We sell amplifiers and axis kits to builders of robots and machine tools. We need a 1.3 kW AC servo motor with a built-in absolute encoder, made for us under contract.

1. Output: 8.34 N·m lasting at 1500 rpm, 23.3 N·m peak, 3000 rpm top speed. No holding brake.
2. Supply: our 200 V three-phase amplifier gives 10.7 A lasting and 28 A peak. Our cables end in a four-pin MIL-DTL-5015 shell 18 plug and a ten-pin CM10 encoder plug.
3. Mounting: 130 mm square face, pilot 110 h7 and 6 mm high, four 9 mm holes on a 145 mm circle. Customers fit M8 socket screws from the motor's side.
4. Shaft end: 22 h6, 40 mm long, tip 58 mm ahead of the mounting face, 6 mm parallel key 25 mm long in a P9 keyway, M5 end thread 12 mm deep.
5. Shaft loads: 686 N across the tip and 343 N along the shaft, together. Bearings calculated for 20,000 h at 1500 rpm.
6. Size: 235 mm overall length at most. Apart from the connectors and their seats, the body stays inside the 130 mm square. Mass 8 kg at most.
7. Surroundings: 40 °C air in use, -20 to 60 °C in storage, class F insulation. IP67 with plugs on, except where the shaft leaves.
8. Position: absolute within a turn. Turns are counted with the supply off, from the cabinet's 3.6 V battery. Opening the encoder for inspection must not shift its stored zero.
9. Smooth slow running: cogging below 2% of lasting torque.
10. Volume 40,000 a year, at a factory cost of 190 euros.
11. The maker builds small electric machines. Its mills do not hold a P9 slot width, and its plastic sections come no thinner than 0.5 mm.

The designer's answer:

Lengths z are counted backwards from the mounting face.

**1. What the loads ask**

- The bearing centres are at z = 8 and z = 99. With 686 N at the tip, the rear bearing takes 686 × 66/91 = 498 N and the front one 686 + 498 = 1184 N.
- The amplifier must drive the motor at 3000 rpm from 200 V, and 28 A must give 23.3 N·m from a hot motor.

**2. A wide, short core**

The 130 mm square allows a 120 mm stator. I take an 86 mm bore and a 50 mm stack. Lasting torque then needs a shear of 8.34/(2π × 0.043² × 0.05) = 14 kPa in the air gap. A 65 mm bore at the same shear would need 50 × (86/65)² = 88 mm of stack. The motor would be 249 mm long, over the limit.

**3. Ten poles against cogging**

Twelve slots and ten poles cog 60 times a turn, every 6°. Two rows of magnets set 3° apart cancel the main component and cost 1% of torque (cos 7.5° electrical). Eight poles cog every 15°. They would need 7.5° between rows and lose 3%.

**4. Twelve separate teeth**

Each tooth takes 27 turns of 1.2 mm wire in five layers. At mid-slot, neighbouring coils are about 1.7 mm apart, so a winding needle for this wire could not pass inside a one-piece ring. I therefore wind single T-shaped segments, whose round tongues then hook into a ring.

Four coils in series make a phase of 108 turns, and the phases are joined in star:

- Torque constant: 0.9 N·m/A cold. 10 A gives 9 N·m cold and an estimated 8.34 N·m hot.
- No-load voltage at 3000 rpm: 0.9/√3 × 314 = 163 V between lines, which leaves room under 200 V.
- Copper loss at 10.7 A: 3 × 0.26 Ω × 10.7² = 89 W cold.

Each tooth is insulated by moulded PPS ends and 0.5 mm PPSU channels. The channels stand 2 mm out of the core, which gives 2.5 mm of creepage.

**5. Holding the stator when the frame is hot**

The aluminium frame is shrunk over the ring with 0.06 to 0.21 mm of grip. Heat at full load takes about 0.09 mm, so the tightest frames still hold and the loosest let go. Another 0.1 mm of grip would cure that, but at -20 °C the total would reach 0.36 mm. That is 0.36/120 × 69,000 = 207 MPa if the core does not give, above the alloy's minimum yield of about 170 MPa. Instead, a 3 mm pin between core and frame carries the torque: 23.3/0.0593 = 393 N at the peak. Epoxy potting bonds core and frame as well.

**6. A housing in three pieces**

A cup cast in one with the flange would save a joint. At 1.5° of draft, though, its wall would grow by 1.6 mm over the frame's 62.5 mm. An extrusion has a constant section and a cheap die, which serves the cost aim.

- Frame: 6063-T6, with eight rails flush with the square. Its corners are left open for the M8 heads.
- Front flange: A356. Its corners are solid and 12 mm thick, so it is cast in a gravity die where risers can feed them.
- Rear bracket: A380 die casting with fins and the power connector's box.

Eight short M6 screws hold the brackets, four at each end. Long tie bolts would leave the frame loose until the rear bracket was on. With short screws, the frame is fixed to the flange while the leads are still being threaded. Cast iron was ruled out by mass: about 1.5 kg of aluminium would become 4 kg, and the motor 9.6 kg.

**7. One fixed bearing, one floating**

The front 6206 takes the thrust. A retainer clamps its outer ring; a collar and a circlip hold its inner ring. The rear 6204 floats under a 130 N wave washer, with an O-ring against creep. Both have C3 clearance, because the journals' grip and the rotor's heat use up a normal one.

The washer pushes the shaft outward, so it adds to an outward pull: 343 + 130 = 473 N. The front bearing's equivalent load is 0.56 × 1184 + 1.8 × 473 = 1510 N. With a 19.5 kN rating, its life is (19,500/1510)³ million turns, or about 24,000 h at 1500 rpm. The rear 6204 (12.7 kN) sees 0.56 × 498 + 2.1 × 130 = 552 N and lasts over 100,000 h.

**8. Shaft and rotor**

The C45 shaft is most stressed at the 22 mm seat's shoulder: 686 N × 40 mm/1045 mm³ = 26 MPa in bending. Tripled for notches, 79 MPa is well under C45's fatigue strength, about 250 MPa. The key bears on the customer's hub at 2118 N/(19 × 2.5 mm²) = 45 MPa at peak torque.

Twenty NdFeB arcs sit on two stamped packs. At 3000 rpm each pulls outward with 0.0152 kg × 0.04 m × 314² = 60 N, which a 0.3 mm glass-fibre band holds: ten in a row stress it to 600/(2π × 0.3 × 24.6) = 13 MPa, and it bears several hundred. That leaves 0.6 mm of air gap.

**9. An encoder that keeps cool and keeps its zero**

Fixed straight to the rear bracket, the encoder would take the motor's heat through aluminium, so a PPS base stands between them. The base has its own dowel and three screws. The cover's four screws only pass through it, so opening the cover leaves the sensors in place.

The lengths from front bearing to disc and board can add up to 0.25 mm either way. A shim chosen from 0.3 to 0.7 mm, in steps of 0.1 mm, takes that up to within 0.05 mm. A magnet in the hub drives a turn counter on the board, which the battery feeds.

**10. Leads and connectors**

Three 2 mm² leads rise from a ring-shaped board that joins the coils. Each lies in a loop, so the power receptacle can be soldered outside its well. A fourth lead earths the rear bracket. Six fine wires plug into the encoder board, and a seventh ties the cable's shield to the cover. Bought receptacles, bearings, magnets, seals and screws complete the motor.

**Making**

- Core sheets: stamped and interlocked in the die, 100 to a tooth and 50 to a rotor pack.
- Insulators and encoder base: moulded. The base's spigot is then turned.
- Slot liners: drawn channel, cut to length.
- Castings and frame: turned where they locate something, drilled, tapped and painted.
- Shaft: turned, milled and ground. The keyway's flanks are ground too, since the maker's mills do not hold P9.
- Balance rings, retainer and shims: stamped. The rings' bores are then broached.

**Assembly and service**

1. Insulate and wind the teeth, slide them into a ring, add the pin and shrink on the frame.
2. Solder on the connection board and pot the winding.
3. Build, band, magnetise and balance the rotor; press on the rear bearing.
4. Fit the front bearing and retainer in the flange, press in the rotor and fit the circlip.
5. Guide the wound frame over the rotor from behind. The 84.8 mm rotor could not pass the board's 61 mm bore.
6. Fit the washer and rear bracket, then solder and screw down the power receptacle.
7. Fit the encoder base, shim, hub and board; store the zero and close the cover.

In service, the cover gives access to the encoder, whose plug stays in to keep the battery on. Bearings are a workshop job.

**Check against the brief**

1. Torque and speed: 163 V without load at 3000 rpm fits under 200 V; torque at that speed is to be tested. 8.34 and 23.3 N·m hot are estimates with no reserve in the peak; to be tested. Saturation at 28 A must be worked out first, and the stack lengthened if it costs torque.
2. Supply and plugs: met. The power pins are rated 23 A, 40 A peak.
3. Mounting: met. The M8 centres are 9.5 mm from the barrel; the heads need 6.5 mm.
4. Shaft end: met, 22 h6 × 40 mm, tip at 58 mm, P9 keyway, M5 × 12 mm.
5. Bearing life: met, about 24,000 h for 20,000 h asked. Grease life is to be tested.
6. Size and mass: met, 211 of 235 mm, inside the square, 7.1 of 8 kg.
7. Surroundings: wire, liners, insulators and resin suit class F (155 °C). The connection board misses it: common FR4 is rated 130 °C, so a class F laminate must replace it. Heating at 40 °C and IP67 are to be tested. At -20 °C the tightest frame sees about 150 MPa on average, taking the core as rigid. Its 3 mm wall between the rails sees more, to be worked out against the 170 MPa yield.
8. Position: the zero stays with the base, met. The board's chips are not drawn; they must be chosen and placed, then reading within a turn and counting turns are to be tested.
9. Cogging: to be tested.
10. Cost: not costed. The extruded frame and stamped packs serve it at 40,000 a year, but parts and labour must be priced against 190 euros before release.
11. Maker's limits: met by the ground keyway and 0.5 mm liners.

Weak spots: the shaft opening has no oil seal. The wire carries 9.5 A/mm² at 10.7 A, and no sensor measures its heat. That stays open: the buyer must say whether the amplifier estimates it, or the winding needs a thermistor. The loosest frames rely on pin and resin when hot and shed heat less well, so the heating test needs one. The 0.5 mm liners take slot room that thinner film would leave to copper.

design.py (build123d, millimetres) builds the pieces and their assembly, and ends with product, the parts list, where each made piece names the folder of its shop programs. Its other words: bodies: what moves as one, the first standing still; joins: how the copies of a body hold; joints: a tree, each at 0 in the pose drawn; flexible: thin and springy; cables: drawn only; order: each copy with the way it comes from, and how far; show: about six seconds of the product at work; stands: false if it is held, hung or bolted down; mounted: what a wall, door or bench holds; part_of: the larger machine; in_place: wound, tied or threaded where it sits; carries: the load of its use; yearly: how many are made in a year; spec: the ratings, loads, sizes and flows of such a product; drives: what moves each axis; tools: tool points with their payload; tolerances: datums, sizes and fits that matter, by piece. Part 1 of 2:

FILE: design.py
"""AC servo motor, 1.3 kW, 130 mm flange: 12 slots, 10 poles, absolute encoder, no brake.

Every piece is drawn about the motor's axis, which is its z. In the housing and on the shaft, z is the distance behind
the mounting face; y points to the connectors.
"""
import math
from functools import cache

from build123d import *

# Tapped holes: diameter, pitch, length of thread, depth of drill
TAPS = {"frame": (6, 1, 15.5, 19), "retainer": (4, 0.7, 9.5, 11.5), "earth": (4, 0.7, 10.4, 12), "bracket": (3, 0.5, 6.5, 8), "signal": (2.5, 0.45, 4.3, 5.3), "shield": (2.5, 0.45, 6, 7),
        "tip": (5, 0.8, 12, 15), "stub": (4, 0.7, 9, 12)}

# Flange and the outline that all three housing pieces share
SQUARE, CORNER_R, FLANGE_T, FLANGE_PARTING = 130, 23, 12, 8.5
PILOT_D, PILOT_H, PILOT_WALL = 110, 6, 3
MOUNT_PCD, MOUNT_HOLE = 145, 9
PIP_AT, PIP_D = (59.5, -43.5), 4
HUB_D, HUB_FACE, SEAL_SEAT_D = 66, -5.5, 45
FRAME_FRONT, FRAME_REAR, BARREL_R, COLLAR_BLEND = 19, 81.5, 63, 1.2
RAIL_IN, RAIL_OUT, RAIL_RIB = 27.5, 38.5, 1.8
LEDGE_IN, LEDGE_TOP = 25, 60.5
SHALLOW_FLUTE, DEEP_FLUTE = 1.2, 8
BOLT_AT, BOLT_D, BOLT_L, BOLT_HOLE = (59.5, 33.5), 6, 25, 6.6
NOTCH_AT, NOTCH_W, NOTCH_FLOOR = (BOLT_AT[0], BOLT_AT[1] + 0.5), 13.8, 8
EDGE_BREAK = 0.4  # on the flange's cut edges
STOCK, FLANGE_STOCK, DRAFT, CORE_DRAFT = 0.5, 1, 1.5, 3  # die castings: stock for machining, draft outside and inside

# Registers and seals
FRONT_REGISTER, REAR_REGISTER, SPIGOT_L = 119, 122, 4.5
REGISTER_UNDER = 0.08  # the frame's registers are bored under size; shrinking it onto the stator opens them to a transition fit on the spigots
CORD, GROOVE_W, GROOVE_DEEP, GROOVE_AT = 1.5, 2, 1.15, 1.2
FLANGE_RING_D, FRAME_RING_D, BEARING_RING_D, ENCODER_RING_D = 116, 119, 46.5, 80

# Rear bracket
PLATE_END, EAR_END, CONE_END, PAD_END = 86, 92, 114, 117
CONE_FRONT_R, CONE_REAR_R, CONE_EDGE, BAR_W, PAD_BLEND, BOX_BLEND = 62, 59, 1.5, 47, 1, 1.5
FINS, FIN_PITCH, FIN_FIRST, FIN_T, FIN_TIP_R, FIN_ROOT = 11, 6.1, 24.5, 3.7, 64.7, 0.8
POWER_AT, POWER_BOX, POWER_SEAT, POWER_TOP, POWER_SCREWS = 99, 35, 81.5, 104, 27
POWER_BORE, POWER_WINDOW, POWER_FLOOR, WELL_AHEAD = 29, 26.8, 52, 0.8
REAR_WALL, REAR_BOSS_R, REAR_FLOOR, SHAFT_HOLE = 110.5, 27.5, 108, 19
EARTH_AT, EARTH_SEAT = (-22, 37), 99

# Encoder housing
BASE_END, COVER_PARTING, COVER_FLANGE, COVER_END = 127, 129.5, 131, 153
BASE_D, COVER_D, COVER_REAR_D = 85, 79, 75.5
LUG_OUT, LUG_FAR, LUG_NEAR, LUG_SCREW, LUG_HOLE = 44.5, 27, 13, (41, -23.5), 3.4
SIGNAL_AT, SIGNAL_OFF, SIGNAL_FLANGE, SIGNAL_SEAT, SIGNAL_TOP, SIGNAL_SCREWS = 141, -16, 23, 41.5, 50.5, 18
GATE_MARK_AT, GATE_MARK_D = (39, 121.5), 2.5
BASE_REGISTER, BASE_PLAY, BASE_SPIGOT, BASE_BORE, BASE_FLOOR, COVER_REGISTER, COVER_WALL, SIGNAL_BORE = 46, 0.04, 2.2, 77, 2, 75, 2.4, 14
BASE_PCD, BASE_SCREW_ANGLES, BASE_BOSS_H, PAD_RECESS = 62, (90, 210, 315), 4.5, (26.5, 35)  # the base's own screws
BASE_PIN_D, BASE_PIN_L, BASE_PIN_SUNK = 3, 8, 5  # its dowel
LUG_POCKETS = [((40.9, -17.6), 4.4), ((36.6, -24.4), 2.6)]  # they core out the base's lugs
SHIELD_AT, SHIELD_SEAT = (12, 16), 143.5
GASKET_T, GASKET_FREE, POWER_FLANGE_T, SIGNAL_FLANGE_T, LUG_T = 0.5, 0.6, 3, 2, 0.8

SHAFT_OUT, SEAT_D, SEAT_L, ROOT_D = 58, 22, 40, 28
KEY, KEY_L, KEYWAY_W, KEYWAY_L, KEYWAY_DEEP = 6, 25, 5.97, 28, 3.5  # the keyway's flanks are ground to 6 P9, 5.958 to 5.988
TIP_CENTRE, STUB_CENTRE = 6.5, 5.5  # mouths of the 60 degree centres
FRONT_BEARING, FRONT_BEARING_AT = (30, 62, 16), 0  # 6206: bore, outside, width
REAR_BEARING, REAR_BEARING_AT = (20, 47, 14), 92  # 6204
BEARING_GRIP, COLLAR_D, CORE_SEAT_D, KNURL_GRIP, NECK_D, TAIL_D = 0.01, 36, 32, 0.08, 26, 18
CLIP_GROOVE_D, CLIP_GROOVE_W, CLIP_T = 28.6, 1.6, 1.5  # DIN 471 for 30
CORE_WAY_W, CORE_WAY_DEEP, TAB_PLAY = 6, 2, 0.1  # the groove that clocks the rotor's packs
STUB_D, STUB_AT, STUB_L, STUB_PLAY = 10, 114.5, 7.5, 0.01
PIN_D, PIN_L, PIN_AT, PIN_SUNK, PIN_IN_HUB, PIN_GRIP, PIN_PLAY = 2, 6, (0, 7), 3.5, 3, 0.01, 0.1  # it clocks the encoder's hub
RETAINER_T, RETAINER_D, RETAINER_BORE, RETAINER_PCD, RETAINER_HOLE, RETAINER_NIP = 2.5, 84, 54, 73, 4.5, 0.2

# Stator
SLOTS, SHEET, SHEETS, STACK_AT = 12, 0.5, 100, 26
STATOR_D, STATOR_BORE, TOOTH_W, SHOE_W, SHOE_BACK = 120, 86, 10, 18, 44.4
TONGUE_AT, TONGUE_R, TONGUE_OUT, TONGUE_PLAY = 57.8, 1.2, 0.7, 0.01
# The frame is shrunk on at 150 C, where it has 0.15 of play at least. Its grip is 0.06 to 0.21, which stresses it to 130 MPa at most in the cold.
# At full load heat takes 0.09 of the grip, so a pin between core and frame carries the torque (390 N at the peak) and the resin bonds the two.
SHRINK, STATOR_PIN_D, STATOR_PIN_L, STATOR_PIN_R, STATOR_PIN_TOOTH = 0.1, 3, 12, 59.3, 2
KEY_SLOT, KEY_SLOT_AT = (5, 1.2), 52.5
LOCK_H, LOCK_GRIP, STATOR_LOCK_D, STATOR_LOCKS = 0.25, 0.02, 1.6, [(46.5, 0), (56.5, 7.5), (56.5, -7.5)]  # half-sheared pegs that lock each sheet into the next
WIRE, ENAMEL, WIRE_PITCH, ROWS, TURNS = 1.2, 0.05, 1.35, 6, 27
LINER_T = 0.5  # the thinnest channel that can be drawn; creased film is half as thick
LINER_OUT, REBATE_H = 2, 2.4  # the liner stands out of the core into the insulator's rebate: 2.5 of creepage from wire to steel
BOBBIN_H, GUIDE_H, GUIDE_R, GUIDE_GAP, RESIN_R, RESIN_CAP = 3.8, 11.8, 56, 13.6, 56, 4
LEAD_OUT, LEAD_SIDE, LEAD_H = 1.6, 1, 14.8
BOARD_T, LINK_BOARD_D, LINK_BOARD_BORE, COIL_HOLE, PHASE_HOLE = 1.6, 111, 61, 1.6, 2.2
PHASE_PADS = {"U": (8, 41), "V": (-9, 35), "W": (0, 35)}

# Rotor
POLES, CORE_D, ROTOR_D, MAGNET_L, MAGNET_ARC, MAGNET_CROWN, MAGNET_EDGE, SKEW, BAND_T = 10, 76, 84.2, 24.6, 32, 18, 1.6, 3, 0.3
NIB_W, NIB_H, WINDOW_D, WINDOW_PCD, ROTOR_LOCK_D, RING_D, RING_T, PUTTY_D, PUTTY_PCD = 2.4, 0.8, 6, 53, 3, 82, 3, 5, 66

# Encoder
DISC_D, DISC_BORE, DISC_T, DISC_AT, HUB_FLANGE_D, HUB_SEAT, HUB_HOLE = 42, 17, 1, 126.5, 30, 124.5, 4.5
DISC_PLAY = 0.4  # room to centre the disc by its track before it is bonded
SHIM_T, SHIM_BORE = 0.5, 11  # chosen from 0.3 to 0.7 in steps of 0.1, to set the optical gap to 1.6
COUNT_MAGNET = (8, 14, 3)
SENSOR_BOARD_D, SENSOR_BOARD_AT, PILLAR_PCD, PILLAR_D, PILLAR_ANGLES, BOARD_HOLE = 66, 130, 57, 6.5, (20, 150, 265), 3.2
PEG_D, PEG_HOLE, PEG_SLOT, PEG_ANGLES = 2, 2.05, 2.8, (120, 290)
SOCKET_AT, SOCKET_PINS, SOCKET_PITCH, SOCKET_H, PLUG_H = (-16, -19), 6, 2, 6, 8

HALF = SQUARE / 2
STACK = SHEET * SHEETS
STACK_END = STACK_AT + STACK
LINER_L = STACK + 2 * LINER_OUT
SEAT_END = STACK_END + 0.6
FRONT_BORE, REAR_BORE = FRONT_REGISTER - REGISTER_UNDER, REAR_REGISTER - REGISTER_UNDER
HUB_AT = STUB_AT + SHIM_T
CORE_WAY_AT = STACK_AT + 0.2
REAR_BEARING_MID = REAR_BEARING_AT + REAR_BEARING[2] / 2
YOKE_FACE = SHOE_BACK + 2 * LINER_T + ROWS * WIRE_PITCH
FIRST_ROW = YOKE_FACE - LINER_T - WIRE_PITCH / 2
LINK_BOARD_AT = STACK_END + GUIDE_H
BRACKET_PARTING = FRAME_REAR - STOCK
RETAINER_AT = FRONT_BEARING_AT + FRONT_BEARING[2]
POWER_PLANE = Plane((0, 0, POWER_AT), x_dir=(1, 0, 0), z_dir=(0, 1, 0))
WELL_PLANE = Plane((0, 0, POWER_AT - WELL_AHEAD), x_dir=(1, 0, 0), z_dir=(0, 1, 0))
SIGNAL_PLANE = Plane((SIGNAL_OFF, 0, SIGNAL_AT), x_dir=(1, 0, 0), z_dir=(0, 1, 0))


def polar(radius, angle):
    return radius * math.cos(math.radians(angle)), radius * math.sin(math.radians(angle))


def spun(point, angle):
    return polar(math.hypot(*point), math.degrees(math.atan2(point[1], point[0])) + angle)


def lean(height, angle):
    return height * math.tan(math.radians(angle))


def square(pitch):
    return [(x * pitch / 2, y * pitch / 2) for x, y in ((1, 1), (-1, 1), (-1, -1), (1, -1))]


BOLTS = [spun(BOLT_AT, 90 * k) for k in range(4)]
MOUNTS = [polar(MOUNT_PCD / 2, 45 + 90 * k) for k in range(4)]
RETAINER_SCREWS = [polar(RETAINER_PCD / 2, 45 + 90 * k) for k in range(4)]
LUG_SCREWS = [spun(LUG_SCREW, 90 * k) for k in range(4)]
BASE_SCREWS, BASE_PIN_AT = [polar(BASE_PCD / 2, angle) for angle in BASE_SCREW_ANGLES], (BASE_PCD / 2, 0)
PILLARS, PEGS = ([polar(PILLAR_PCD / 2, angle) for angle in angles] for angles in (PILLAR_ANGLES, PEG_ANGLES))
PEG_LINE = sum(PEG_ANGLES) / 2 - 90
STATOR_PIN_AT = polar(STATOR_PIN_R, 360 / SLOTS * STATOR_PIN_TOOTH)
ROTOR_WINDOWS, ROTOR_LOCKS = ([polar(WINDOW_PCD / 2, first + 720 / POLES * k) for k in range(POLES // 2)] for first in (90, 270))
SOCKET_HOLES = [(SOCKET_AT[0] + SOCKET_PITCH * (k - (SOCKET_PINS - 1) / 2), SOCKET_AT[1]) for k in range(SOCKET_PINS)]


# Sketches that several features share

def outline(corners, plane=Plane.XY):
    """A face from corners (x, y), or (x, y, radius) where they are rounded."""
    with BuildSketch() as face:
        Polygon(*[corner[:2] for corner in corners], align=None)
        for x, y, radius in (corner for corner in corners if len(corner) == 3):
            fillet(face.vertices().sort_by_distance((x, y, 0))[0], radius)
    return plane * face.sketch


def half_section(corners, plane=Plane.XY):
    """The same from corners (radius, height), to be revolved about the plane's normal."""
    return outline(corners, Plane(plane.origin, x_dir=plane.x_dir, z_dir=-plane.y_dir))


def discs(points, diameter, plane):
    with BuildSketch() as faces:
        with Locations(*points):
            Circle(diameter / 2)
    return plane * faces.sketch


def level(z):
    return Plane.XY.offset(z)


def under(z):
    """The plane at z, looking toward the shaft's tip. Its y runs the other way."""
    return Plane((0, 0, z), x_dir=(1, 0, 0), z_dir=(0, 0, -1))


def flipped(points):
    return [(x, -y) for x, y in points]


@cache
def tapped_hole(diameter, pitch, thread, drilled):
    """The room of a blind tapped hole under z = 0, with the point of its drill."""
    core = (diameter - pitch) / 2
    with BuildPart() as hole:
        revolve(half_section([(0, 0), (diameter / 2, 0), (diameter / 2, -thread), (core, -thread), (core, -drilled), (0, -drilled - lean(core, 20))]), Axis.Z)
    return hole.part


def rail_corners(side):
    """A rail with the ledge beside it. Side 1 carries the screws."""
    corners = [(45, LEDGE_IN), (LEDGE_TOP, LEDGE_IN, 0.8), (LEDGE_TOP, RAIL_IN, 0.5), (HALF, RAIL_IN, 0.6), (HALF, RAIL_OUT, 0.6), (45, RAIL_OUT)]
    return [(x, side * y, *radius) for x, y, *radius in corners]


def housing_outline():
    """The barrel with its eight rails."""
    with BuildSketch() as section:
        Circle(BARREL_R)
        with PolarLocations(0, 4):
            add(outline(rail_corners(1)))
            add(outline(rail_corners(-1)))
        roots = section.vertices().filter_by(lambda v: abs(math.hypot(v.X, v.Y) - BARREL_R) < 0.01 and min(abs(v.X), abs(v.Y)) > 1)
        fillet(roots, 1)
    return section.sketch


def lugged_outline():
    """The ring with four lugs, on the rear bracket, the encoder base and the cover."""
    with BuildSketch() as section:
        Circle(BASE_D / 2)
        with PolarLocations(0, 4):
            add(outline([(28, -LUG_FAR), (LUG_OUT, -LUG_FAR, 1.5), (LUG_OUT, -LUG_NEAR, 1.5), (LUG_OUT - 6, -LUG_NEAR + 6), (28, -LUG_NEAR + 6)]))
        roots = section.vertices().filter_by(lambda v: abs(math.hypot(v.X, v.Y) - BASE_D / 2) < 0.01 and min(abs(v.X), abs(v.Y)) > 1)
        fillet(roots, 1.5)
    return section.sketch


def drafted(section, start, end, angle=DRAFT):
    """The section at z = start, drawn out to z = end with draft."""
    with BuildPart() as body:
        extrude(level(start) * section, end - start)
        draft(body.faces().filter_by(lambda face: abs(face.normal_at().Z) < 0.5), level(start), angle if end > start else -angle)
    return body.part


def spigot_corners(face, way, register):
    """A spigot from its root to its tip, with the O-ring's groove and a lead-in."""
    r = register / 2
    floor = r - GROOVE_DEEP
    steps = [(r, 0), (r, GROOVE_AT), (floor, GROOVE_AT), (floor, GROOVE_AT + GROOVE_W), (r, GROOVE_AT + GROOVE_W), (r, SPIGOT_L - 0.5), (r - 0.5, SPIGOT_L)]
    return [(radius, face + way * height) for radius, height in steps]


# Housing

@cache
def front_flange_casting():
    """Its corners are solid and 12 thick, so it is cast in a gravity die, where risers feed them."""
    stock = FLANGE_STOCK
    tip, boss, seat = FRAME_FRONT + SPIGOT_L + stock, RETAINER_AT + stock, FRONT_BEARING[1] / 2 - stock
    pilot, web = PILOT_D / 2 + stock, 4
    with BuildPart() as casting:
        for plane, height in ((under(FLANGE_PARTING), FLANGE_PARTING + stock), (level(FLANGE_PARTING), FLANGE_T - FLANGE_PARTING)):
            with BuildSketch(plane):
                RectangleRounded(SQUARE, SQUARE, CORNER_R)
            extrude(amount=height, taper=DRAFT)
        fillet(casting.edges().group_by(Axis.Z)[-1], 0.6)
        add(drafted(housing_outline(), FLANGE_PARTING, FRAME_FRONT + stock))
        root = BARREL_R - lean(FLANGE_T - FLANGE_PARTING, DRAFT) - 0.1  # the blend of the collar into the plate
        revolve(half_section([(root - 1, FLANGE_T - 0.1), (root + 1.3, FLANGE_T - 0.1), (root + 1.3, FLANGE_T - 0.05), (root, FLANGE_T - 0.05, COLLAR_BLEND), (root, FLANGE_T + 1.3), (root - 1, FLANGE_T + 1.3)]), Axis.Z)
        # Pilot ring and hub in front, spigot behind
        revolve(half_section([(pilot + 0.2, 0), (pilot, -PILOT_H - stock), (PILOT_D / 2 - PILOT_WALL, -PILOT_H - stock), (PILOT_D / 2 - PILOT_WALL - 0.5, -1, 1.5),
                              (HUB_D / 2 + 0.5, -1, 1.5), (HUB_D / 2, HUB_FACE - stock), (0, HUB_FACE - stock), (0, 0)]), Axis.Z)
        revolve(half_section([(0, FRAME_FRONT), (FRONT_REGISTER / 2 + stock + 0.2, FRAME_FRONT), (FRONT_REGISTER / 2 + stock, tip), (0, tip)]), Axis.Z)
        # Room for the coil ends round the bearing's boss
        revolve(half_section([(0, tip), (57, tip), (56.5, web, 3), (36.2, web, 2), (35.5, boss), (seat, boss), (seat - 0.6, FRONT_BEARING_AT + stock, 1),
                              (SEAL_SEAT_D / 2 - stock, FRONT_BEARING_AT + stock), (SEAL_SEAT_D / 2 - stock - 0.4, HUB_FACE - stock), (0, HUB_FACE - stock)]), Axis.Z, mode=Mode.SUBTRACT)
        with BuildSketch(level(web - 1)):  # ribs
            with PolarLocations(46, 8):
                Rectangle(24, 4)
        extrude(amount=FLANGE_T - web + 1, taper=CORE_DRAFT)
        extrude(discs(RETAINER_SCREWS, 10, level(web - 1)), boss - web + 1, taper=CORE_DRAFT)
        with BuildSketch(level(-stock)):  # notches for the screws' heads
            with PolarLocations(0, 4), Locations((NOTCH_AT[0] + 6, NOTCH_AT[1])):
                SlotCenterToCenter(12, NOTCH_W)
        extrude(amount=NOTCH_FLOOR + stock, taper=CORE_DRAFT, mode=Mode.SUBTRACT)
        extrude(discs(flipped(BOLTS), BOLT_HOLE - 2 * stock, under(FRAME_FRONT + stock)), FRAME_FRONT + stock - NOTCH_FLOOR, taper=CORE_DRAFT, mode=Mode.SUBTRACT)
        extrude(discs([spun(PIP_AT, 90 * k) for k in range(4)], PIP_D, level(FLANGE_T)), 0.6, taper=45)
    return casting.part


def flange_front_cut():
    """The pilot (110 h7) and the mounting face, from the axis outward."""
    return [(PILOT_D / 2 - 0.5, -PILOT_H), (PILOT_D / 2, -PILOT_H + 0.5), (PILOT_D / 2, 0)]


def flange_bore_cut():
    """The seat of the 6206 bearing, with a relief that clears its seal"""
    seat, top = FRONT_BEARING[1] / 2, RETAINER_AT - RETAINER_NIP
    return [(seat + 0.5, top), (seat, top - 0.5), (seat, FRONT_BEARING_AT), (RETAINER_BORE / 2, FRONT_BEARING_AT), (RETAINER_BORE / 2 - 0.5, FRONT_BEARING_AT - 0.5),
            (SEAL_SEAT_D / 2, FRONT_BEARING_AT - 0.5), (SEAL_SEAT_D / 2, HUB_FACE - 1)]


def make_front_flange():
    tip, top, hub, ring = FRAME_FRONT + SPIGOT_L, RETAINER_AT - RETAINER_NIP, HUB_D / 2 - EDGE_BREAK, PILOT_D / 2 - PILOT_WALL + EDGE_BREAK
    broken = [(hub, HUB_FACE), (hub + 1, HUB_FACE + 1), (ring - 1, 1 - PILOT_H), (ring, -PILOT_H)]  # the hub's rim and the pilot ring's inner edge
    with BuildPart() as flange:
        add(front_flange_casting())
        revolve(half_section([(0, -10), (0, HUB_FACE), *broken, *flange_front_cut(), (90, 0), (90, -10)]), Axis.Z, mode=Mode.SUBTRACT)
        revolve(half_section([(90, FRAME_FRONT), *spigot_corners(FRAME_FRONT, 1, FRONT_REGISTER), (45, tip), (45, top), *flange_bore_cut(), (0, HUB_FACE - 1), (0, 30), (90, 30)]), Axis.Z, mode=Mode.SUBTRACT)
        with Locations(*MOUNTS):
            Hole(MOUNT_HOLE / 2)
        # The other cut edges that a fitter's hand meets are broken too: the outline with its notches, the mounting holes and the seal's seat
        mounting_face, circles = flange.faces().filter_by(Plane.XY).sort_by(SortBy.AREA)[-1], flange.edges().filter_by(GeomType.CIRCLE)
        mouths = circles.filter_by(lambda edge: abs(2 * edge.radius - MOUNT_HOLE) < 0.001)
        seal_mouth = circles.filter_by(lambda edge: abs(2 * edge.radius - SEAL_SEAT_D) < 0.001).sort_by(Axis.Z)[0]
        chamfer([*mounting_face.outer_wire().edges(), *mouths, seal_mouth], EDGE_BREAK)
        with Locations(*BOLTS):
            Hole(BOLT_HOLE / 2)
        with Locations(*[(x, y, top) for x, y in RETAINER_SCREWS]):
            add(tapped_hole(*TAPS["retainer"]), mode=Mode.SUBTRACT)
    return flange.part


def frame_profile():
    """The outside of the extrusion: the rails that take screws are fluted, the others cut into three fins."""
    flute = (RAIL_OUT - RAIL_IN - 3 * RAIL_RIB) / 2
    with BuildSketch() as section:
        add(housing_outline())
        for side, deep in ((1, SHALLOW_FLUTE), (-1, DEEP_FLUTE)):
            with PolarLocations(0, 4), Locations((HALF, side * (RAIL_IN + RAIL_OUT) / 2)), GridLocations(0, flute + RAIL_RIB, 1, 2):
                RectangleRounded(2 * deep, flute, 0.6, mode=Mode.SUBTRACT)
        mouths = section.vertices().filter_by(lambda v: abs(max(abs(v.X), abs(v.Y)) - HALF) < 0.01 and RAIL_IN + 1 < min(abs(v.X), abs(v.Y)) < RAIL_OUT - 1)
        fillet(mouths, 0.5)
    return section.sketch


def frame_bore_cut():
    """The stator's seat with its lead-in and shoulder, between two registers with a lead-in for their O-rings"""
    rear, seat, front = REAR_BORE / 2, STATOR_D / 2, FRONT_BORE / 2
    return [(rear + 0.5, FRAME_REAR), (rear, FRAME_REAR - 1), (rear, SEAT_END), (seat + 0.5, SEAT_END), (seat, SEAT_END - 1.5), (seat, STACK_AT),
            (front, STACK_AT), (front, FRAME_FRONT + 1), (front + 0.5, FRAME_FRONT)]


def make_frame():
    with BuildPart() as frame:
        extrude(level(FRAME_FRONT) * frame_profile(), FRAME_REAR - FRAME_FRONT)
        revolve(half_section([(0, FRAME_REAR), *frame_bore_cut(), (0, FRAME_FRONT)]), Axis.Z, mode=Mode.SUBTRACT)
        extrude(discs([STATOR_PIN_AT], STATOR_PIN_D, level(STACK_END - STATOR_PIN_L)), STATOR_PIN_L + 1, mode=Mode.SUBTRACT)  # the pin's groove, under a rail
        for plane, points in ((level(FRAME_REAR), BOLTS), (under(FRAME_FRONT), flipped(BOLTS))):
            with Locations(plane), Locations(*points):
                add(tapped_hole(*TAPS["frame"]), mode=Mode.SUBTRACT)
    return frame.part


def rear_bracket_room():
    """The room for the coil ends and leads, round the rear bearing's boss"""
    tip, boss, seat = FRAME_REAR - SPIGOT_L - STOCK, REAR_BEARING_AT - 1, REAR_BEARING[1] / 2 - STOCK
    return half_section([(0, tip), (57.4, tip), (57, 91.5), (55.2, REAR_WALL, 3), (REAR_BOSS_R + 0.8, REAR_WALL, 2), (REAR_BOSS_R, boss, 1), (seat, boss), (seat - 0.6, REAR_FLOOR - STOCK, 1),
                         (19, REAR_FLOOR - STOCK), (18.5, REAR_WALL, 1), (SHAFT_HOLE / 2 - STOCK, REAR_WALL), (SHAFT_HOLE / 2 - STOCK - 0.3, CONE_END), (0, CONE_END)])


def power_well():
    """The well under the power receptacle and its window into the motor"""
    top = POWER_SEAT + 3
    return half_section([(0, top), (POWER_BORE / 2, top), (POWER_WINDOW / 2, POWER_FLOOR, 1), (0, POWER_FLOOR)], WELL_PLANE)


def rear_fins():
    """Parallel fins on each side; on top, the power box leaves room for three."""
    with BuildPart() as fins:
        middles = [(math.sqrt(FIN_TIP_R ** 2 - y ** 2) - 6, y) for y in (FIN_FIRST - k * FIN_PITCH for k in range(FINS))]
        with BuildSketch(level(BRACKET_PARTING)):
            for side in range(4):
                with Locations(Rot(0, 0, 90 * side)), Locations(*(middles[-3:] if side == 1 else middles)):
                    SlotOverall(12, FIN_T)
        extrude(amount=CONE_END - BRACKET_PARTING, taper=DRAFT)
        revolve(half_section([(45, BRACKET_PARTING), (FIN_TIP_R + 1, BRACKET_PARTING), (FIN_TIP_R, CONE_END, 2), (45, CONE_END)]), Axis.Z, mode=Mode.INTERSECT)
    return fins.part


def power_box():
    """It overhangs the cone at the rear."""
    end = POWER_AT + POWER_BOX / 2
    with BuildPart() as box:
        with BuildSketch(level(BRACKET_PARTING)):
            with Locations((0, POWER_SEAT + STOCK + 0.6)):
                Rectangle(POWER_BOX + 1, 34, align=(Align.CENTER, Align.MAX))
        extrude(amount=end - BRACKET_PARTING, taper=1)
        fillet(box.edges().filter_by(Axis.Y).group_by(Axis.Z)[-1], 1.5)
        extrude(outline([(40, CONE_END - 1), (CONE_REAR_R - 1, CONE_END - 1), (CONE_REAR_R + 3.5, end + 0.5), (40, end + 0.5)], Plane.YZ), POWER_BOX, both=True, mode=Mode.SUBTRACT)
    return box.part


def encoder_pad():
    """It is blended into the cone's end."""
    top, (near, far) = PAD_END + STOCK, PAD_RECESS
    with BuildPart() as pad:
        extrude(discs([(0, 0)], 2 * CONE_REAR_R - 7, level(CONE_END)), -1)
        add(drafted(lugged_outline(), CONE_END, top))
        fillet(pad.faces().filter_by(Plane.XY).sort_by(Axis.Z)[1].inner_wires()[0].edges(), PAD_BLEND)
        # Cored out round its register, but for the lands of the base's screws and dowel
        revolve(half_section([(0, CONE_END), (BASE_REGISTER / 2 - STOCK - 0.3, CONE_END), (BASE_REGISTER / 2 - STOCK, top), (0, top)]), Axis.Z, mode=Mode.SUBTRACT)
        revolve(half_section([(near, top), (near + 0.3, CONE_END, 0.8), (far - 0.3, CONE_END, 0.8), (far, top)]), Axis.Z, mode=Mode.SUBTRACT)
        with BuildSketch(level(CONE_END - 0.5)):
            for angle in (0, *BASE_SCREW_ANGLES):
                with PolarLocations((near + far) / 2, 1, angle):
                    Rectangle(far - near + 2, 6.5)
        extrude(amount=top - CONE_END + 0.5, taper=CORE_DRAFT)
    return pad.part


def roots_on_cone(edges, front, rear):
    """The long edges in which fins or a box meet the cone through two points (radius, z)."""
    def off_cone(point):
        return math.hypot(point.X, point.Y) - front[0] - (rear[0] - front[0]) * (point.Z - front[1]) / (rear[1] - front[1])
    return edges.filter_by(lambda edge: edge.geom_type != GeomType.LINE and edge.bounding_box().size.Z > 20 and abs(off_cone(edge.position_at(0.5))) < 0.01)


@cache
def rear_bracket_casting():
    face, tip = BRACKET_PARTING, FRAME_REAR - SPIGOT_L - STOCK
    cone = [(CONE_FRONT_R, face), (CONE_REAR_R, CONE_END)]
    with BuildPart() as casting:
        # Cone, with the fins and the power box blended into it
        revolve(half_section([(0, face), cone[0], (*cone[1], CONE_EDGE), (0, CONE_END)]), Axis.Z)
        add(rear_fins())
        fillet(roots_on_cone(casting.edges(), *cone), FIN_ROOT)
        add(power_box())
        fillet(roots_on_cone(casting.edges(), *cone).filter_by(lambda edge: -POWER_BOX / 2 - 1 < edge.center().X < 0 < edge.center().Y), BOX_BLEND)  # on the side without fins
        # Plate with its two side bars and four ears, spigot, and the encoder's pad
        add(drafted(housing_outline(), face, PLATE_END))
        with PolarLocations(0, 4):
            add(drafted(outline(rail_corners(1)), face, EAR_END))
        with BuildSketch(level(face)):
            with PolarLocations(HALF - 5, 2):
                RectangleRounded(10, BAR_W, 0.6)
        extrude(amount=PLATE_END - face, taper=DRAFT)
        revolve(half_section([(0, tip), (REAR_REGISTER / 2 + STOCK, tip), (REAR_REGISTER / 2 + STOCK + 0.2, face), (0, face)]), Axis.Z)
        add(encoder_pad())
        # Inside
        revolve(rear_bracket_room(), Axis.Z, mode=Mode.SUBTRACT)
        with BuildSketch(under(REAR_WALL + 1)):
            with PolarLocations(41.5, 4, 30):
                Rectangle(31, 3.6)
        extrude(amount=7.5, taper=CORE_DRAFT)
        extrude(discs(flipped([*LUG_SCREWS, *BASE_SCREWS, BASE_PIN_AT]), 8, under(REAR_WALL + 1)), 5, taper=CORE_DRAFT)
        extrude(discs(flipped([EARTH_AT]), 9.5, under(REAR_WALL + 1)), REAR_WALL + 1 - EARTH_SEAT, taper=CORE_DRAFT)
        revolve(power_well(), Axis(WELL_PLANE.origin, WELL_PLANE.z_dir), mode=Mode.SUBTRACT)
        extrude(discs(BOLTS, BOLT_HOLE - 0.6, level(face)), EAR_END - face, taper=CORE_DRAFT, mode=Mode.SUBTRACT)
    return casting.part


def bracket_bore_cut():
    """The seat in which the 6204 bearing floats"""
    seat, mouth = REAR_BEARING[1] / 2, REAR_BEARING_AT - 1
    return [(seat + 0.6, mouth - 0.4), (seat, mouth + 0.8), (seat, REAR_FLOOR), (18, REAR_FLOOR)]


def bearing_ring_groove():
    """An O-ring centres the floating ring and keeps it from creeping"""
    return REAR_BEARING[1] / 2 + GROOVE_DEEP, (REAR_BEARING_MID - GROOVE_W / 2, REAR_BEARING_MID + GROOVE_W / 2)


def bracket_pad_cut():
    """The encoder base's register"""
    return [(BASE_REGISTER / 2 + 0.5, PAD_END), (BASE_REGISTER / 2, PAD_END - 0.5), (BASE_REGISTER / 2, CONE_END + 0.3), (BASE_REGISTER / 2 - 2, CONE_END + 0.3)]


def make_rear_bracket():
    tip, (floor, sides) = FRAME_REAR - SPIGOT_L, bearing_ring_groove()
    with BuildPart() as bracket:
        add(rear_bracket_casting())
        revolve(half_section([(90, FRAME_REAR), *spigot_corners(FRAME_REAR, -1, REAR_REGISTER), (REAR_BEARING[1] / 2 + 0.6, tip), *bracket_bore_cut(), (0, REAR_FLOOR), (0, 70), (90, 70)]), Axis.Z, mode=Mode.SUBTRACT)
        revolve(half_section([(55, 120), (55, PAD_END), *bracket_pad_cut(), (SHAFT_HOLE / 2, CONE_END + 0.3), (SHAFT_HOLE / 2, REAR_FLOOR), (0, REAR_FLOOR), (0, 120)]), Axis.Z, mode=Mode.SUBTRACT)
        extrude(discs([(0, 0)], 2 * floor, level(sides[0])), GROOVE_W, mode=Mode.SUBTRACT)
        with BuildSketch(POWER_PLANE.offset(POWER_SEAT)):
            Rectangle(POWER_BOX + 10, POWER_BOX + 10)
        extrude(amount=3, mode=Mode.SUBTRACT)
        with Locations(*BOLTS):
            Hole(BOLT_HOLE / 2)
        with Locations(level(PAD_END)), Locations(*LUG_SCREWS, *BASE_SCREWS):
            add(tapped_hole(*TAPS["bracket"]), mode=Mode.SUBTRACT)
        extrude(discs([BASE_PIN_AT], BASE_PIN_D - PIN_GRIP, level(PAD_END)), -BASE_PIN_SUNK - 0.5, mode=Mode.SUBTRACT)
        with Locations(POWER_PLANE.offset(POWER_SEAT)), Locations(*square(POWER_SCREWS)):
            add(tapped_hole(*TAPS["bracket"]), mode=Mode.SUBTRACT)
        with Locations(under(EARTH_SEAT)), Locations(*flipped([EARTH_AT])):
            add(tapped_hole(*TAPS["earth"]), mode=Mode.SUBTRACT)
    return bracket.part


@cache
def board_peg():
    with BuildPart() as peg:
        Cylinder(PEG_D / 2, BOARD_T + 1.2, align=(Align.CENTER, Align.CENTER, Align.MIN))
        chamfer(peg.edges().sort_by(Axis.Z)[-1], 0.4)
    return peg.part


@cache
def encoder_base_moulding():
    floor, spigot, ring = PAD_END + BASE_FLOOR, BASE_REGISTER / 2 + 0.25, ENCODER_RING_D / 2 + CORD / 2 - 0.15
    board, cover = SENSOR_BOARD_D / 2 + 0.25, COVER_REGISTER / 2 - 0.2
    with BuildPart() as base:
        add(drafted(lugged_outline(), PAD_END, BASE_END, 0.6))
        with PolarLocations(0, 2, 90), Locations(Location((GATE_MARK_AT[0], -LUG_FAR, GATE_MARK_AT[1]), (90, 0, 0))):  # a round mark on two of the lugs
            Cylinder(GATE_MARK_D / 2, 0.4, mode=Mode.SUBTRACT)
        # Floor, spigot and O-ring grooves
        revolve(half_section([(0, BASE_END), (BASE_BORE / 2, BASE_END), (BASE_BORE / 2 - 0.2, floor, 1), (TAIL_D / 2 + 1.1, floor), (TAIL_D / 2 + 1, PAD_END), (0, PAD_END)]), Axis.Z, mode=Mode.SUBTRACT)
        revolve(half_section([(spigot, PAD_END), (spigot - 0.05, PAD_END - BASE_SPIGOT), (spigot - 1.9, PAD_END - BASE_SPIGOT), (spigot - 2, PAD_END)]), Axis.Z)
        for face, way in ((PAD_END, 1), (BASE_END, -1)):
            revolve(half_section([(ring - GROOVE_W / 2 - 0.04, face), (ring + GROOVE_W / 2 + 0.04, face), (ring + GROOVE_W / 2, face + way * GROOVE_DEEP), (ring - GROOVE_W / 2, face + way * GROOVE_DEEP)]), Axis.Z, mode=Mode.SUBTRACT)
        # Bosses for its own three screws, and a slot for the dowel
        extrude(discs(BASE_SCREWS, 7, level(floor - 0.5)), BASE_BOSS_H - BASE_FLOOR + 0.5, taper=1)
        extrude(discs(flipped(BASE_SCREWS), LUG_HOLE + 0.1, under(PAD_END + BASE_BOSS_H)), BASE_BOSS_H, taper=0.6, mode=Mode.SUBTRACT)
        with BuildSketch(level(PAD_END)):
            with Locations(BASE_PIN_AT):
                SlotOverall(BASE_PIN_D + 0.8, BASE_PIN_D + PIN_PLAY)
        extrude(amount=BASE_FLOOR, mode=Mode.SUBTRACT)
        # Two pegs place the board
        extrude(discs(PEGS, 3.6, level(floor - 0.5)), SENSOR_BOARD_AT - floor, taper=1)
        for point in PEGS:
            with Locations((*point, SENSOR_BOARD_AT - 0.5)):
                add(board_peg())
        # Three unevenly spaced pillars carry it; their ribs guide it onto the pegs, and centre the cover
        for angle in PILLAR_ANGLES:
            for inner, outer, top in ((PILLAR_PCD / 2 + 2, BASE_BORE / 2 + 0.6, BASE_END - 1.5), (board - 0.2, cover + 0.15, COVER_PARTING - 0.5), (board - 0.2, board + 2, SENSOR_BOARD_AT + 1.2)):
                with BuildSketch(level(floor - 0.5)):
                    with PolarLocations((inner + outer) / 2, 1, angle):
                        Rectangle(outer - inner, 2)
                extrude(amount=top - floor + 0.5, taper=1)
        extrude(discs(PILLARS, PILLAR_D, level(floor - 0.5)), SENSOR_BOARD_AT - floor + 0.5, taper=1)
        extrude(discs(flipped(PILLARS), 2.5, under(SENSOR_BOARD_AT)), SENSOR_BOARD_AT - floor - 0.5, taper=0.6, mode=Mode.SUBTRACT)
        extrude(discs(flipped(LUG_SCREWS), LUG_HOLE + 0.2, under(BASE_END)), BASE_END - PAD_END, taper=0.6, mode=Mode.SUBTRACT)
        for point, diameter in LUG_POCKETS:
            extrude(discs(flipped([spun(point, 90 * k) for k in range(4)]), diameter, under(BASE_END)), BASE_END - floor, taper=0.6, mode=Mode.SUBTRACT)
    return base.part


def base_spigot_cut():
    """The spigot that centres the encoder is turned after moulding"""
    r, tip = (BASE_REGISTER - BASE_PLAY) / 2, PAD_END - BASE_SPIGOT
    return [(r - 0.7, tip - 0.2), (r, tip + 0.5), (r, PAD_END), (r + 1.5, PAD_END)]


def make_encoder_base():
    cut = base_spigot_cut()
    with BuildPart() as base:
        add(encoder_base_moulding())
        revolve(half_section([*cut, (cut[-1][0], cut[0][1])]), Axis.Z, mode=Mode.SUBTRACT)
    return base.part


def cover_room():
    """The inside of the cup"""
    mouth, top = COVER_REGISTER / 2 - STOCK, COVER_END - COVER_WALL
    return half_section([(0, BASE_END - STOCK), (mouth + 0.2, BASE_END - STOCK), (mouth, COVER_FLANGE), (COVER_REAR_D / 2 - COVER_WALL + 0.2, top, 2), (0, top)])


def signal_well():
    """The hole for the encoder receptacle"""
    return half_section([(0, SIGNAL_SEAT + 3), (SIGNAL_BORE / 2 + 0.4, SIGNAL_SEAT + 3), (SIGNAL_BORE / 2 - 0.4, 26), (0, 26)], SIGNAL_PLANE)


@cache
def encoder_cover_casting():
    top, cup = COVER_END - COVER_WALL, [(COVER_D / 2, COVER_PARTING), (COVER_REAR_D / 2, COVER_END)]
    with BuildPart() as casting:
        with BuildSketch(level(COVER_PARTING)):  # the receptacle's box
            with Locations((SIGNAL_OFF, SIGNAL_SEAT + STOCK + 0.4)):
                RectangleRounded(SIGNAL_FLANGE + 1.4, 24, 1.2, align=(Align.CENTER, Align.MAX))
        extrude(amount=COVER_END - COVER_PARTING, taper=1)
        revolve(half_section([(0, COVER_PARTING), *cup, (0, COVER_END)]), Axis.Z)
        fillet(roots_on_cone(casting.edges(), *cup), 1.5)
        fillet(casting.edges().group_by(Axis.Z)[-1], 0.7)
        add(drafted(lugged_outline(), COVER_PARTING, COVER_FLANGE))
        add(drafted(lugged_outline(), COVER_PARTING, BASE_END - STOCK))
        # Inside: a rib that keeps two of the receptacle's screws blind, and the shield's boss
        with BuildPart(mode=Mode.SUBTRACT):
            revolve(cover_room(), Axis.Z)
            with BuildSketch(under(top + 0.5)):
                with Locations((SIGNAL_OFF + SIGNAL_SCREWS / 2, -37)):
                    RectangleRounded(6.5, 8.4, 1.5)
            extrude(amount=top + 0.4 - COVER_PARTING, taper=2, mode=Mode.SUBTRACT)
        extrude(discs(flipped([SHIELD_AT]), 7, under(top + 0.5)), top + 0.5 - SHIELD_SEAT, taper=CORE_DRAFT)
        revolve(signal_well(), Axis(SIGNAL_PLANE.origin, SIGNAL_PLANE.z_dir), mode=Mode.SUBTRACT)
    return casting.part


def cover_bore_cut():
    """The register that goes over the base's ribs"""
    r = COVER_REGISTER / 2
    return [(r + 0.5, BASE_END), (r, BASE_END + 0.5), (r, COVER_PARTING), (r - 1.5, COVER_PARTING)]


def make_encoder_cover():
    with BuildPart() as cover:
        add(encoder_cover_casting())
        revolve(half_section([(60, BASE_END), *cover_bore_cut(), (0, COVER_PARTING), (0, 120), (60, 120)]), Axis.Z, mode=Mode.SUBTRACT)
        with BuildSketch(SIGNAL_PLANE.offset(SIGNAL_SEAT)):
            with Locations((SIGNAL_FLANGE / 2 + 2, SIGNAL_FLANGE / 2 + 1)):
                RectangleRounded(SIGNAL_FLANGE + 12, SIGNAL_FLANGE + 12, 5, align=Align.MAX)
        extrude(amount=3, mode=Mode.SUBTRACT)
        with Locations(level(COVER_FLANGE)), Locations(*LUG_SCREWS):
            Hole(LUG_HOLE / 2, COVER_FLANGE - BASE_END)
        with Locations(SIGNAL_PLANE.offset(SIGNAL_SEAT)), Locations(*square(SIGNAL_SCREWS)):
            add(tapped_hole(*TAPS["signal"]), mode=Mode.SUBTRACT)
        with Locations(under(SHIELD_SEAT)), Locations(*flipped([SHIELD_AT])):
            add(tapped_hole(*TAPS["shield"]), mode=Mode.SUBTRACT)
    return cover.part


def make_bearing_retainer():
    with BuildPart() as retainer:
        with BuildSketch():
            Circle(RETAINER_D / 2)
            Circle(RETAINER_BORE / 2, mode=Mode.SUBTRACT)
            with Locations(*RETAINER_SCREWS):
                Circle(RETAINER_HOLE / 2, mode=Mode.SUBTRACT)
        extrude(amount=RETAINER_T)
    return retainer.part


# Stator

def segment_corners():
    """One T-shaped segment along +x, from its tooth's tip to the joint with its neighbour, for y > 0."""
    tip = math.sqrt((STATOR_BORE / 2) ** 2 - (SHOE_W / 2) ** 2)
    return [(tip, SHOE_W / 2), (SHOE_BACK, SHOE_W / 2, 0.5), (SHOE_BACK, TOOTH_W / 2, 0.5), (YOKE_FACE, TOOTH_W / 2, 0.5), (YOKE_FACE, lean(YOKE_FACE, 180 / SLOTS))]


def segment_outline():
    """The round tongue hooks into the next segment's groove, so that twelve slide together into a closed ring. The notch in the back takes the pin."""
    side = [*segment_corners(), polar(70, 180 / SLOTS)]
    with BuildSketch() as segment:
        add(outline([*side, *[(x, -y, *radius) for x, y, *radius in side[::-1]]]))
        Circle((STATOR_D + SHRINK) / 2, mode=Mode.INTERSECT)
        Circle(STATOR_BORE / 2, mode=Mode.SUBTRACT)
        with Locations(spun((TONGUE_AT, TONGUE_OUT), 180 / SLOTS)):
            Circle(TONGUE_R - TONGUE_PLAY)
        with Locations(spun((TONGUE_AT, TONGUE_OUT), -180 / SLOTS)):
            Circle(TONGUE_R, mode=Mode.SUBTRACT)
        with Locations((STATOR_PIN_R, 0)):
            Circle((STATOR_PIN_D + PIN_PLAY) / 2, mode=Mode.SUBTRACT)
    return segment.sketch


def locked_sheet(section, locks, diameter, end):
    """A sheet with a pit below and a peg above at each lock. The end sheet of a pack is pierced there, which parts it from the next pack in the die."""
    with BuildPart() as sheet:
        extrude(section, SHEET)
        extrude(discs(locks, diameter, level(0)), SHEET if end else LOCK_H, mode=Mode.SUBTRACT)
        if not end:
            extrude(discs(locks, diameter + LOCK_GRIP, level(SHEET)), LOCK_H)
    return sheet.part


def make_stator_lamination(end=False):
    """The slot takes the insulators' blades."""
    with BuildSketch() as section:
        add(segment_outline())
        with Locations((KEY_SLOT_AT, 0)):
            SlotOverall(*KEY_SLOT, mode=Mode.SUBTRACT)
    return locked_sheet(section.sketch, STATOR_LOCKS, STATOR_LOCK_D, end)


def make_stator_end_lamination():
    return make_stator_lamination(end=True)


def make_tooth_insulator():
    """Stands on the stack's end at z = 0: a rounded bobbin between an inner guide and two outer posts, on a foot that the liners lap."""
    half, inner, outer = TOOTH_W / 2 + LINER_T, SHOE_BACK + LINER_T - 0.05, YOKE_FACE - LINER_T + 0.05
    with BuildSketch() as guide:
        with Locations((inner, 0)):
            RectangleRounded(4, SHOE_W, 0.4, align=(Align.MAX, Align.CENTER))
        Circle(STATOR_BORE / 2 + 0.1, mode=Mode.SUBTRACT)
    with BuildSketch() as sill:
        with Locations((outer, 0)):
            Rectangle(5, 25, align=(Align.MIN, Align.CENTER))
        Circle(GUIDE_R, mode=Mode.INTERSECT)
    with BuildPart() as insulator:
        with BuildSketch():  # foot
            add([guide.sketch, sill.sketch])
            with Locations((inner - 1, 0)):
                Rectangle(outer - inner + 2, TOOTH_W, align=(Align.MIN, Align.CENTER))
            with Locations(((SHOE_BACK + YOKE_FACE) / 2, 0)), GridLocations(0, TOOTH_W + 20, 1, 2):
                RectangleRounded(YOKE_FACE - SHOE_BACK + 0.06, 20.06, 0.5, mode=Mode.SUBTRACT)
        extrude(amount=REBATE_H)
        with BuildSketch(Plane.YZ.offset(inner - 0.6)):  # bobbin
            add(outline([(-half, REBATE_H), (half, REBATE_H), (half - 0.03, BOBBIN_H, 1.35), (-half + 0.03, BOBBIN_H, 1.35)]))
        extrude(amount=outer - inner + 1.2)
        extrude(level(REBATE_H) * guide.sketch, GUIDE_H - REBATE_H - 1, taper=0.6)
        with BuildSketch(level(REBATE_H)):  # the posts that carry the board
            add(sill.sketch)
            Rectangle(2 * STATOR_BORE, GUIDE_GAP, mode=Mode.SUBTRACT)
        extrude(amount=GUIDE_H - REBATE_H, taper=0.6)
        with BuildSketch(under(BOBBIN_H)):
            with Locations(((inner + outer) / 2, 0)):
                RectangleRounded(6, 6.5, 1)
        extrude(amount=BOBBIN_H - 1.5, taper=3, mode=Mode.SUBTRACT)
        with BuildSketch(under(0)):  # blade
            with Locations((KEY_SLOT_AT, 0)):
                SlotOverall(KEY_SLOT[0] - 0.04, KEY_SLOT[1] - 0.04)
        extrude(amount=3, taper=1)
    return insulator.part


def liner_legs():
    """How far the liner reaches from the tooth along the shoe and along the yoke."""
    return SHOE_W / 2 + 2 - TOOTH_W / 2, lean(YOKE_FACE, 180 / SLOTS) - 0.8 - TOOTH_W / 2


def make_slot_liner():
    """A channel that lines one side of the tooth, and stands out at both ends."""
    side, (short, long), t = TOOTH_W / 2, liner_legs(), LINER_T
    with BuildPart() as liner:
        extrude(outline([(SHOE_BACK, side + short), (SHOE_BACK, side, 2 * t), (YOKE_FACE, side, 2 * t), (YOKE_FACE, side + long), (YOKE_FACE - t, side + long),
                         (YOKE_FACE - t, side + t, t), (SHOE_BACK + t, side + t, t), (SHOE_BACK + t, side + short)]), LINER_L / 2, both=True)
    return liner.part


def winding():
    """The wire's corners from the start lead to the finish lead: (y, z, bend radius, advance along the tooth).

    A layer is five and a half turns. It steps to the next row in the two corners at one end of the tooth, and climbs
    to the next layer along one side."""
    side, end, radius = TOOTH_W / 2 + LINER_T + WIRE_PITCH / 2, STACK / 2 + BOBBIN_H + WIRE_PITCH / 2, 1.5 * WIRE
    lead, per_layer = STACK / 2 + LEAD_H, 4 * ROWS - 2
    corners, before = [(LEAD_SIDE, lead, 0, 0), (LEAD_SIDE, end, radius, -LEAD_OUT / 2), (-side, end, radius, -LEAD_OUT / 2)], 0
    for k in range(4 * TURNS - 2):
        layer, n = divmod(k, per_layer)
        after = (layer + min(max(n - per_layer + 4, 0) / 2, 1)) * WIRE_PITCH
        across, along = (before, after) if k % 2 == 0 else (after, before)
        y, z = square(2)[(k + 2) % 4]
        advance = WIRE_PITCH / 2 * (1 if layer % 2 else -1) if n % 4 < 2 and n < per_layer - 4 else 0
        corners.append((y * (side + across), z * (end + along), radius + after, advance))
        before = after
    return [*corners, (corners[-1][0], lead, 0, 0)]


def coil_leads():
    """Where the start and the finish lead stand."""
    corners, x = winding(), FIRST_ROW + LEAD_OUT
    return (x, corners[0][0]), (x + sum(corner[3] for corner in corners), corners[-1][0])

def make_coil():
    """Enamelled wire, class H. Four coils in series make a phase of 108 turns and 0.26 ohm: 0.9 N m/A cold, 8.34 N m at 10 A and 23.3 N m at 28 A hot."""
    corners = winding()
    start = at = Vector(FIRST_ROW + LEAD_OUT, *corners[0][:2])
    with BuildPart() as coil:
        with BuildLine() as wire:
            for last, (y, z, radius, advance), following in zip(corners, corners[1:], corners[2:]):
                corner = Vector(at.X, y, z)
                way_in, way_out = (corner - Vector(at.X, *last[:2])).normalized(), (Vector(at.X, *following[:2]) - corner).normalized()
                begin, finish = corner - way_in * radius, corner + way_out * radius + Vector(advance, 0, 0)
                Line(at, begin)
                if advance:
                    Bezier(begin, begin + way_in * 0.55 * radius, finish - way_out * 0.55 * radius, finish)
                else:
                    TangentArc(begin, finish, tangent=way_in)
                at = finish
            Line(at, (at.X, *corners[-1][:2]))
        with BuildSketch(Plane(start, z_dir=(0, 0, -1))):
            Circle(WIRE / 2 + ENAMEL)
        sweep(path=wire.line)
    return coil.part


def coil_holes():
    """For each tooth, the holes of its start and finish lead."""
    return [[spun(lead, 360 / SLOTS * k) for lead in coil_leads()] for k in range(SLOTS)]


def make_connection_board():
    with BuildPart() as board:
        with BuildSketch():
            Circle(LINK_BOARD_D / 2)
            Circle(LINK_BOARD_BORE / 2, mode=Mode.SUBTRACT)
            with Locations(*[hole for pair in coil_holes() for hole in pair]):
                Circle(COIL_HOLE / 2, mode=Mode.SUBTRACT)
            with Locations(*PHASE_PADS.values()):
                Circle(PHASE_HOLE / 2, mode=Mode.SUBTRACT)
        extrude(amount=BOARD_T)
    return board.part


def make_encapsulation():
    """Epoxy, poured under vacuum in the frame, round a mandrel and between plugs in the registers. It holds the coil ends, the board's rim and its solder joints,
    and reaches the frame at both ends of the core; what soaks in between the wires is left out"""
    corners = winding()
    wide, high = max(c[0] for c in corners) + WIRE_PITCH / 2, -min(c[1] for c in corners) + WIRE_PITCH / 2
    end, bore, inner, outer = STACK / 2 + GUIDE_H, STATOR_BORE / 2 + 0.2, SHOE_BACK + LINER_T - 0.05, YOKE_FACE - LINER_T + 0.05
    with BuildPart() as resin:
        for way, height, rim, rim_h in ((1, end + RESIN_CAP, STATOR_D / 2 + 0.3, SEAT_END - STACK_END), (-1, end + 1, FRONT_BORE / 2, 2)):
            corners = [(bore, STACK / 2), (rim, STACK / 2), (rim, STACK / 2 + rim_h), (RESIN_R, STACK / 2 + rim_h), (RESIN_R, height), (bore, height)]
            revolve(half_section([(r, way * z) for r, z in corners]), Axis.Z)
        with BuildSketch():
            with PolarLocations(STATOR_BORE / 2 + 0.7, SLOTS, 180 / SLOTS):
                Rectangle(0.8, 2.6)
        extrude(amount=STACK / 2 + 1, both=True)
        for k in range(SLOTS):
            tooth = Rot(0, 0, 360 / SLOTS * k)
            with BuildSketch(Plane(tooth * Plane.YZ.offset(inner).location)):
                RectangleRounded(2 * wide, 2 * high, wide - TOOTH_W / 2 - LINER_T + 1.5 * WIRE - WIRE_PITCH / 2)
            extrude(amount=outer - inner, mode=Mode.SUBTRACT)
        with BuildSketch():  # the insulators' guides and the leads
            with PolarLocations(inner - 1.4, SLOTS):
                Rectangle(3, SHOE_W + 0.1)
            with PolarLocations(outer + 1.7, SLOTS):
                Rectangle(3.6, 25.1)
            with Locations(*[pair[1] for pair in coil_holes()]):
                Circle(WIRE / 2 + ENAMEL + 0.04)
        extrude(amount=end, both=True, mode=Mode.SUBTRACT)
        with BuildSketch():  # the liners' legs
            for middle, leg in zip((SHOE_BACK + LINER_T / 2, YOKE_FACE - LINER_T / 2), liner_legs()):
                with PolarLocations(middle, SLOTS):
                    Rectangle(LINER_T + 0.2, TOOTH_W + 2 * leg + 0.1)
        extrude(amount=LINER_L / 2 + 0.1, both=True, mode=Mode.SUBTRACT)
        extrude(discs([(0, 0)], LINK_BOARD_D, level(end)), BOARD_T, mode=Mode.SUBTRACT)
        extrude(discs([hole for pair in coil_holes() for hole in pair], COIL_HOLE, level(end)), LEAD_H - GUIDE_H + 0.1, mode=Mode.SUBTRACT)
    return resin.part


# Rotor

def shaft_front():
    """The shaft's outline from its tip to the collar."""
    seat, root, journal = SEAT_D / 2, ROOT_D / 2, (FRONT_BEARING[0] + BEARING_GRIP) / 2
    shoulder, start = SEAT_L - SHAFT_OUT, FRONT_BEARING_AT - 4.5
    return [(seat - 0.8, -SHAFT_OUT), (seat, -SHAFT_OUT + 0.8), (seat, shoulder, 1), (root - 0.5, shoulder), (root, shoulder + 0.5), (root, start - 1, 1), (journal, start + 0.7),
            (journal, RETAINER_AT, 0.5), (COLLAR_D / 2 - 0.3, RETAINER_AT), (COLLAR_D / 2, RETAINER_AT + 0.3), (COLLAR_D / 2, STACK_AT - RING_T)]


def shaft_rear():
    """The shaft's outline from its rear end to the collar"""
    stub, tail, journal, neck, core = (STUB_D - STUB_PLAY) / 2, TAIL_D / 2, (REAR_BEARING[0] + BEARING_GRIP) / 2, NECK_D / 2, (CORE_SEAT_D + KNURL_GRIP) / 2
    end, start, pack = STUB_AT + STUB_L, REAR_BEARING_AT + REAR_BEARING[2] + 0.5, STACK_END + RING_T + 0.5
    return [(stub - 0.5, end), (stub, end - 0.5), (stub, STUB_AT, 0.4), (tail - 0.3, STUB_AT), (tail, STUB_AT - 0.3), (tail, start + 1.7, 1), (journal, start), (journal, REAR_BEARING_AT, 0.5),
            (neck - 0.3, REAR_BEARING_AT), (neck, REAR_BEARING_AT - 0.3), (neck, pack + 2, 1), (core - 1, pack + 2), (core, pack), (core, STACK_AT - RING_T)]


def make_shaft():
    """The core's seat is knurled."""
    with BuildPart() as shaft:
        revolve(half_section([(0, -SHAFT_OUT), *shaft_front(), *shaft_rear()[::-1], (0, STUB_AT + STUB_L)]), Axis.Z)
        groove = [(CLIP_GROOVE_D / 2, FRONT_BEARING_AT), (20, FRONT_BEARING_AT), (20, FRONT_BEARING_AT - CLIP_GROOVE_W), (CLIP_GROOVE_D / 2, FRONT_BEARING_AT - CLIP_GROOVE_W)]
        revolve(half_section(groove), Axis.Z, mode=Mode.SUBTRACT)
        with BuildSketch(Plane((0, SEAT_D / 2 - KEYWAY_DEEP, -SHAFT_OUT), x_dir=(0, 0, 1), z_dir=(0, 1, 0))):  # DIN 6885 keyway, open at the tip
            SlotOverall(2 * KEYWAY_L, KEYWAY_W)
        extrude(amount=KEY, mode=Mode.SUBTRACT)
        with BuildSketch(Plane((0, CORE_SEAT_D / 2 - CORE_WAY_DEEP, REAR_BEARING_AT), x_dir=(0, 0, 1), z_dir=(0, 1, 0))):  # groove for the packs' tabs, open at the rear
            SlotCenterToCenter(2 * (REAR_BEARING_AT - CORE_WAY_AT), CORE_WAY_W)
        extrude(amount=2 * CORE_WAY_DEEP, mode=Mode.SUBTRACT)
        with Locations(under(-SHAFT_OUT)):
            add(tapped_hole(*TAPS["tip"]), mode=Mode.SUBTRACT)
            Cone(TIP_CENTRE / 2 - 1.25, TIP_CENTRE / 2, lean(1.25, 60), align=(Align.CENTER, Align.CENTER, Align.MAX), mode=Mode.SUBTRACT)
        with Locations(level(STUB_AT + STUB_L)):
            add(tapped_hole(*TAPS["stub"]), mode=Mode.SUBTRACT)
            Cone(STUB_CENTRE / 2 - 1.25, STUB_CENTRE / 2, lean(1.25, 60), align=(Align.CENTER, Align.CENTER, Align.MAX), mode=Mode.SUBTRACT)
        extrude(discs([PIN_AT], PIN_D - PIN_GRIP, level(STUB_AT)), -PIN_SUNK - 0.5, mode=Mode.SUBTRACT)
    return shaft.part


def core_outline():
    """The rotor's rim, with a nib between each two magnets. It stands half the skew off the tab, and the second pack is turned over"""
    with BuildSketch() as rim:
        Circle(CORE_D / 2)
        with PolarLocations(CORE_D / 2, POLES, 180 / POLES - SKEW / 2):
            RectangleRounded(2 * NIB_H, NIB_W, 0.3)
    return rim.sketch


def core_bore():
    """With the tab that runs in the shaft's groove"""
    with BuildSketch() as bore:
        Circle(CORE_SEAT_D / 2)
        with Locations((0, CORE_SEAT_D / 2 - CORE_WAY_DEEP + 0.3)):
            RectangleRounded(CORE_WAY_W - TAB_PLAY, 2 * CORE_WAY_DEEP, 0.4, align=(Align.CENTER, Align.MIN), mode=Mode.SUBTRACT)
    return bore.sketch


def make_rotor_lamination(end=False):
    with BuildSketch() as section:
        add(core_outline())
        add(core_bore(), mode=Mode.SUBTRACT)
        with Locations(*ROTOR_WINDOWS):
            Circle(WINDOW_D / 2, mode=Mode.SUBTRACT)
    return locked_sheet(section.sketch, ROTOR_LOCKS, ROTOR_LOCK_D, end)


def make_rotor_end_lamination():
    return make_rotor_lamination(end=True)


def make_balance_ring():
    """Closes the pack without shorting the magnets; its holes take balancing putty"""
    with BuildPart() as ring:
        with BuildSketch():
            Circle(RING_D / 2)
            Circle(CORE_SEAT_D / 2, mode=Mode.SUBTRACT)
            with PolarLocations(PUTTY_PCD / 2, POLES, 180 / POLES):
                Circle(PUTTY_D / 2, mode=Mode.SUBTRACT)
        extrude(amount=RING_T)
    return ring.part
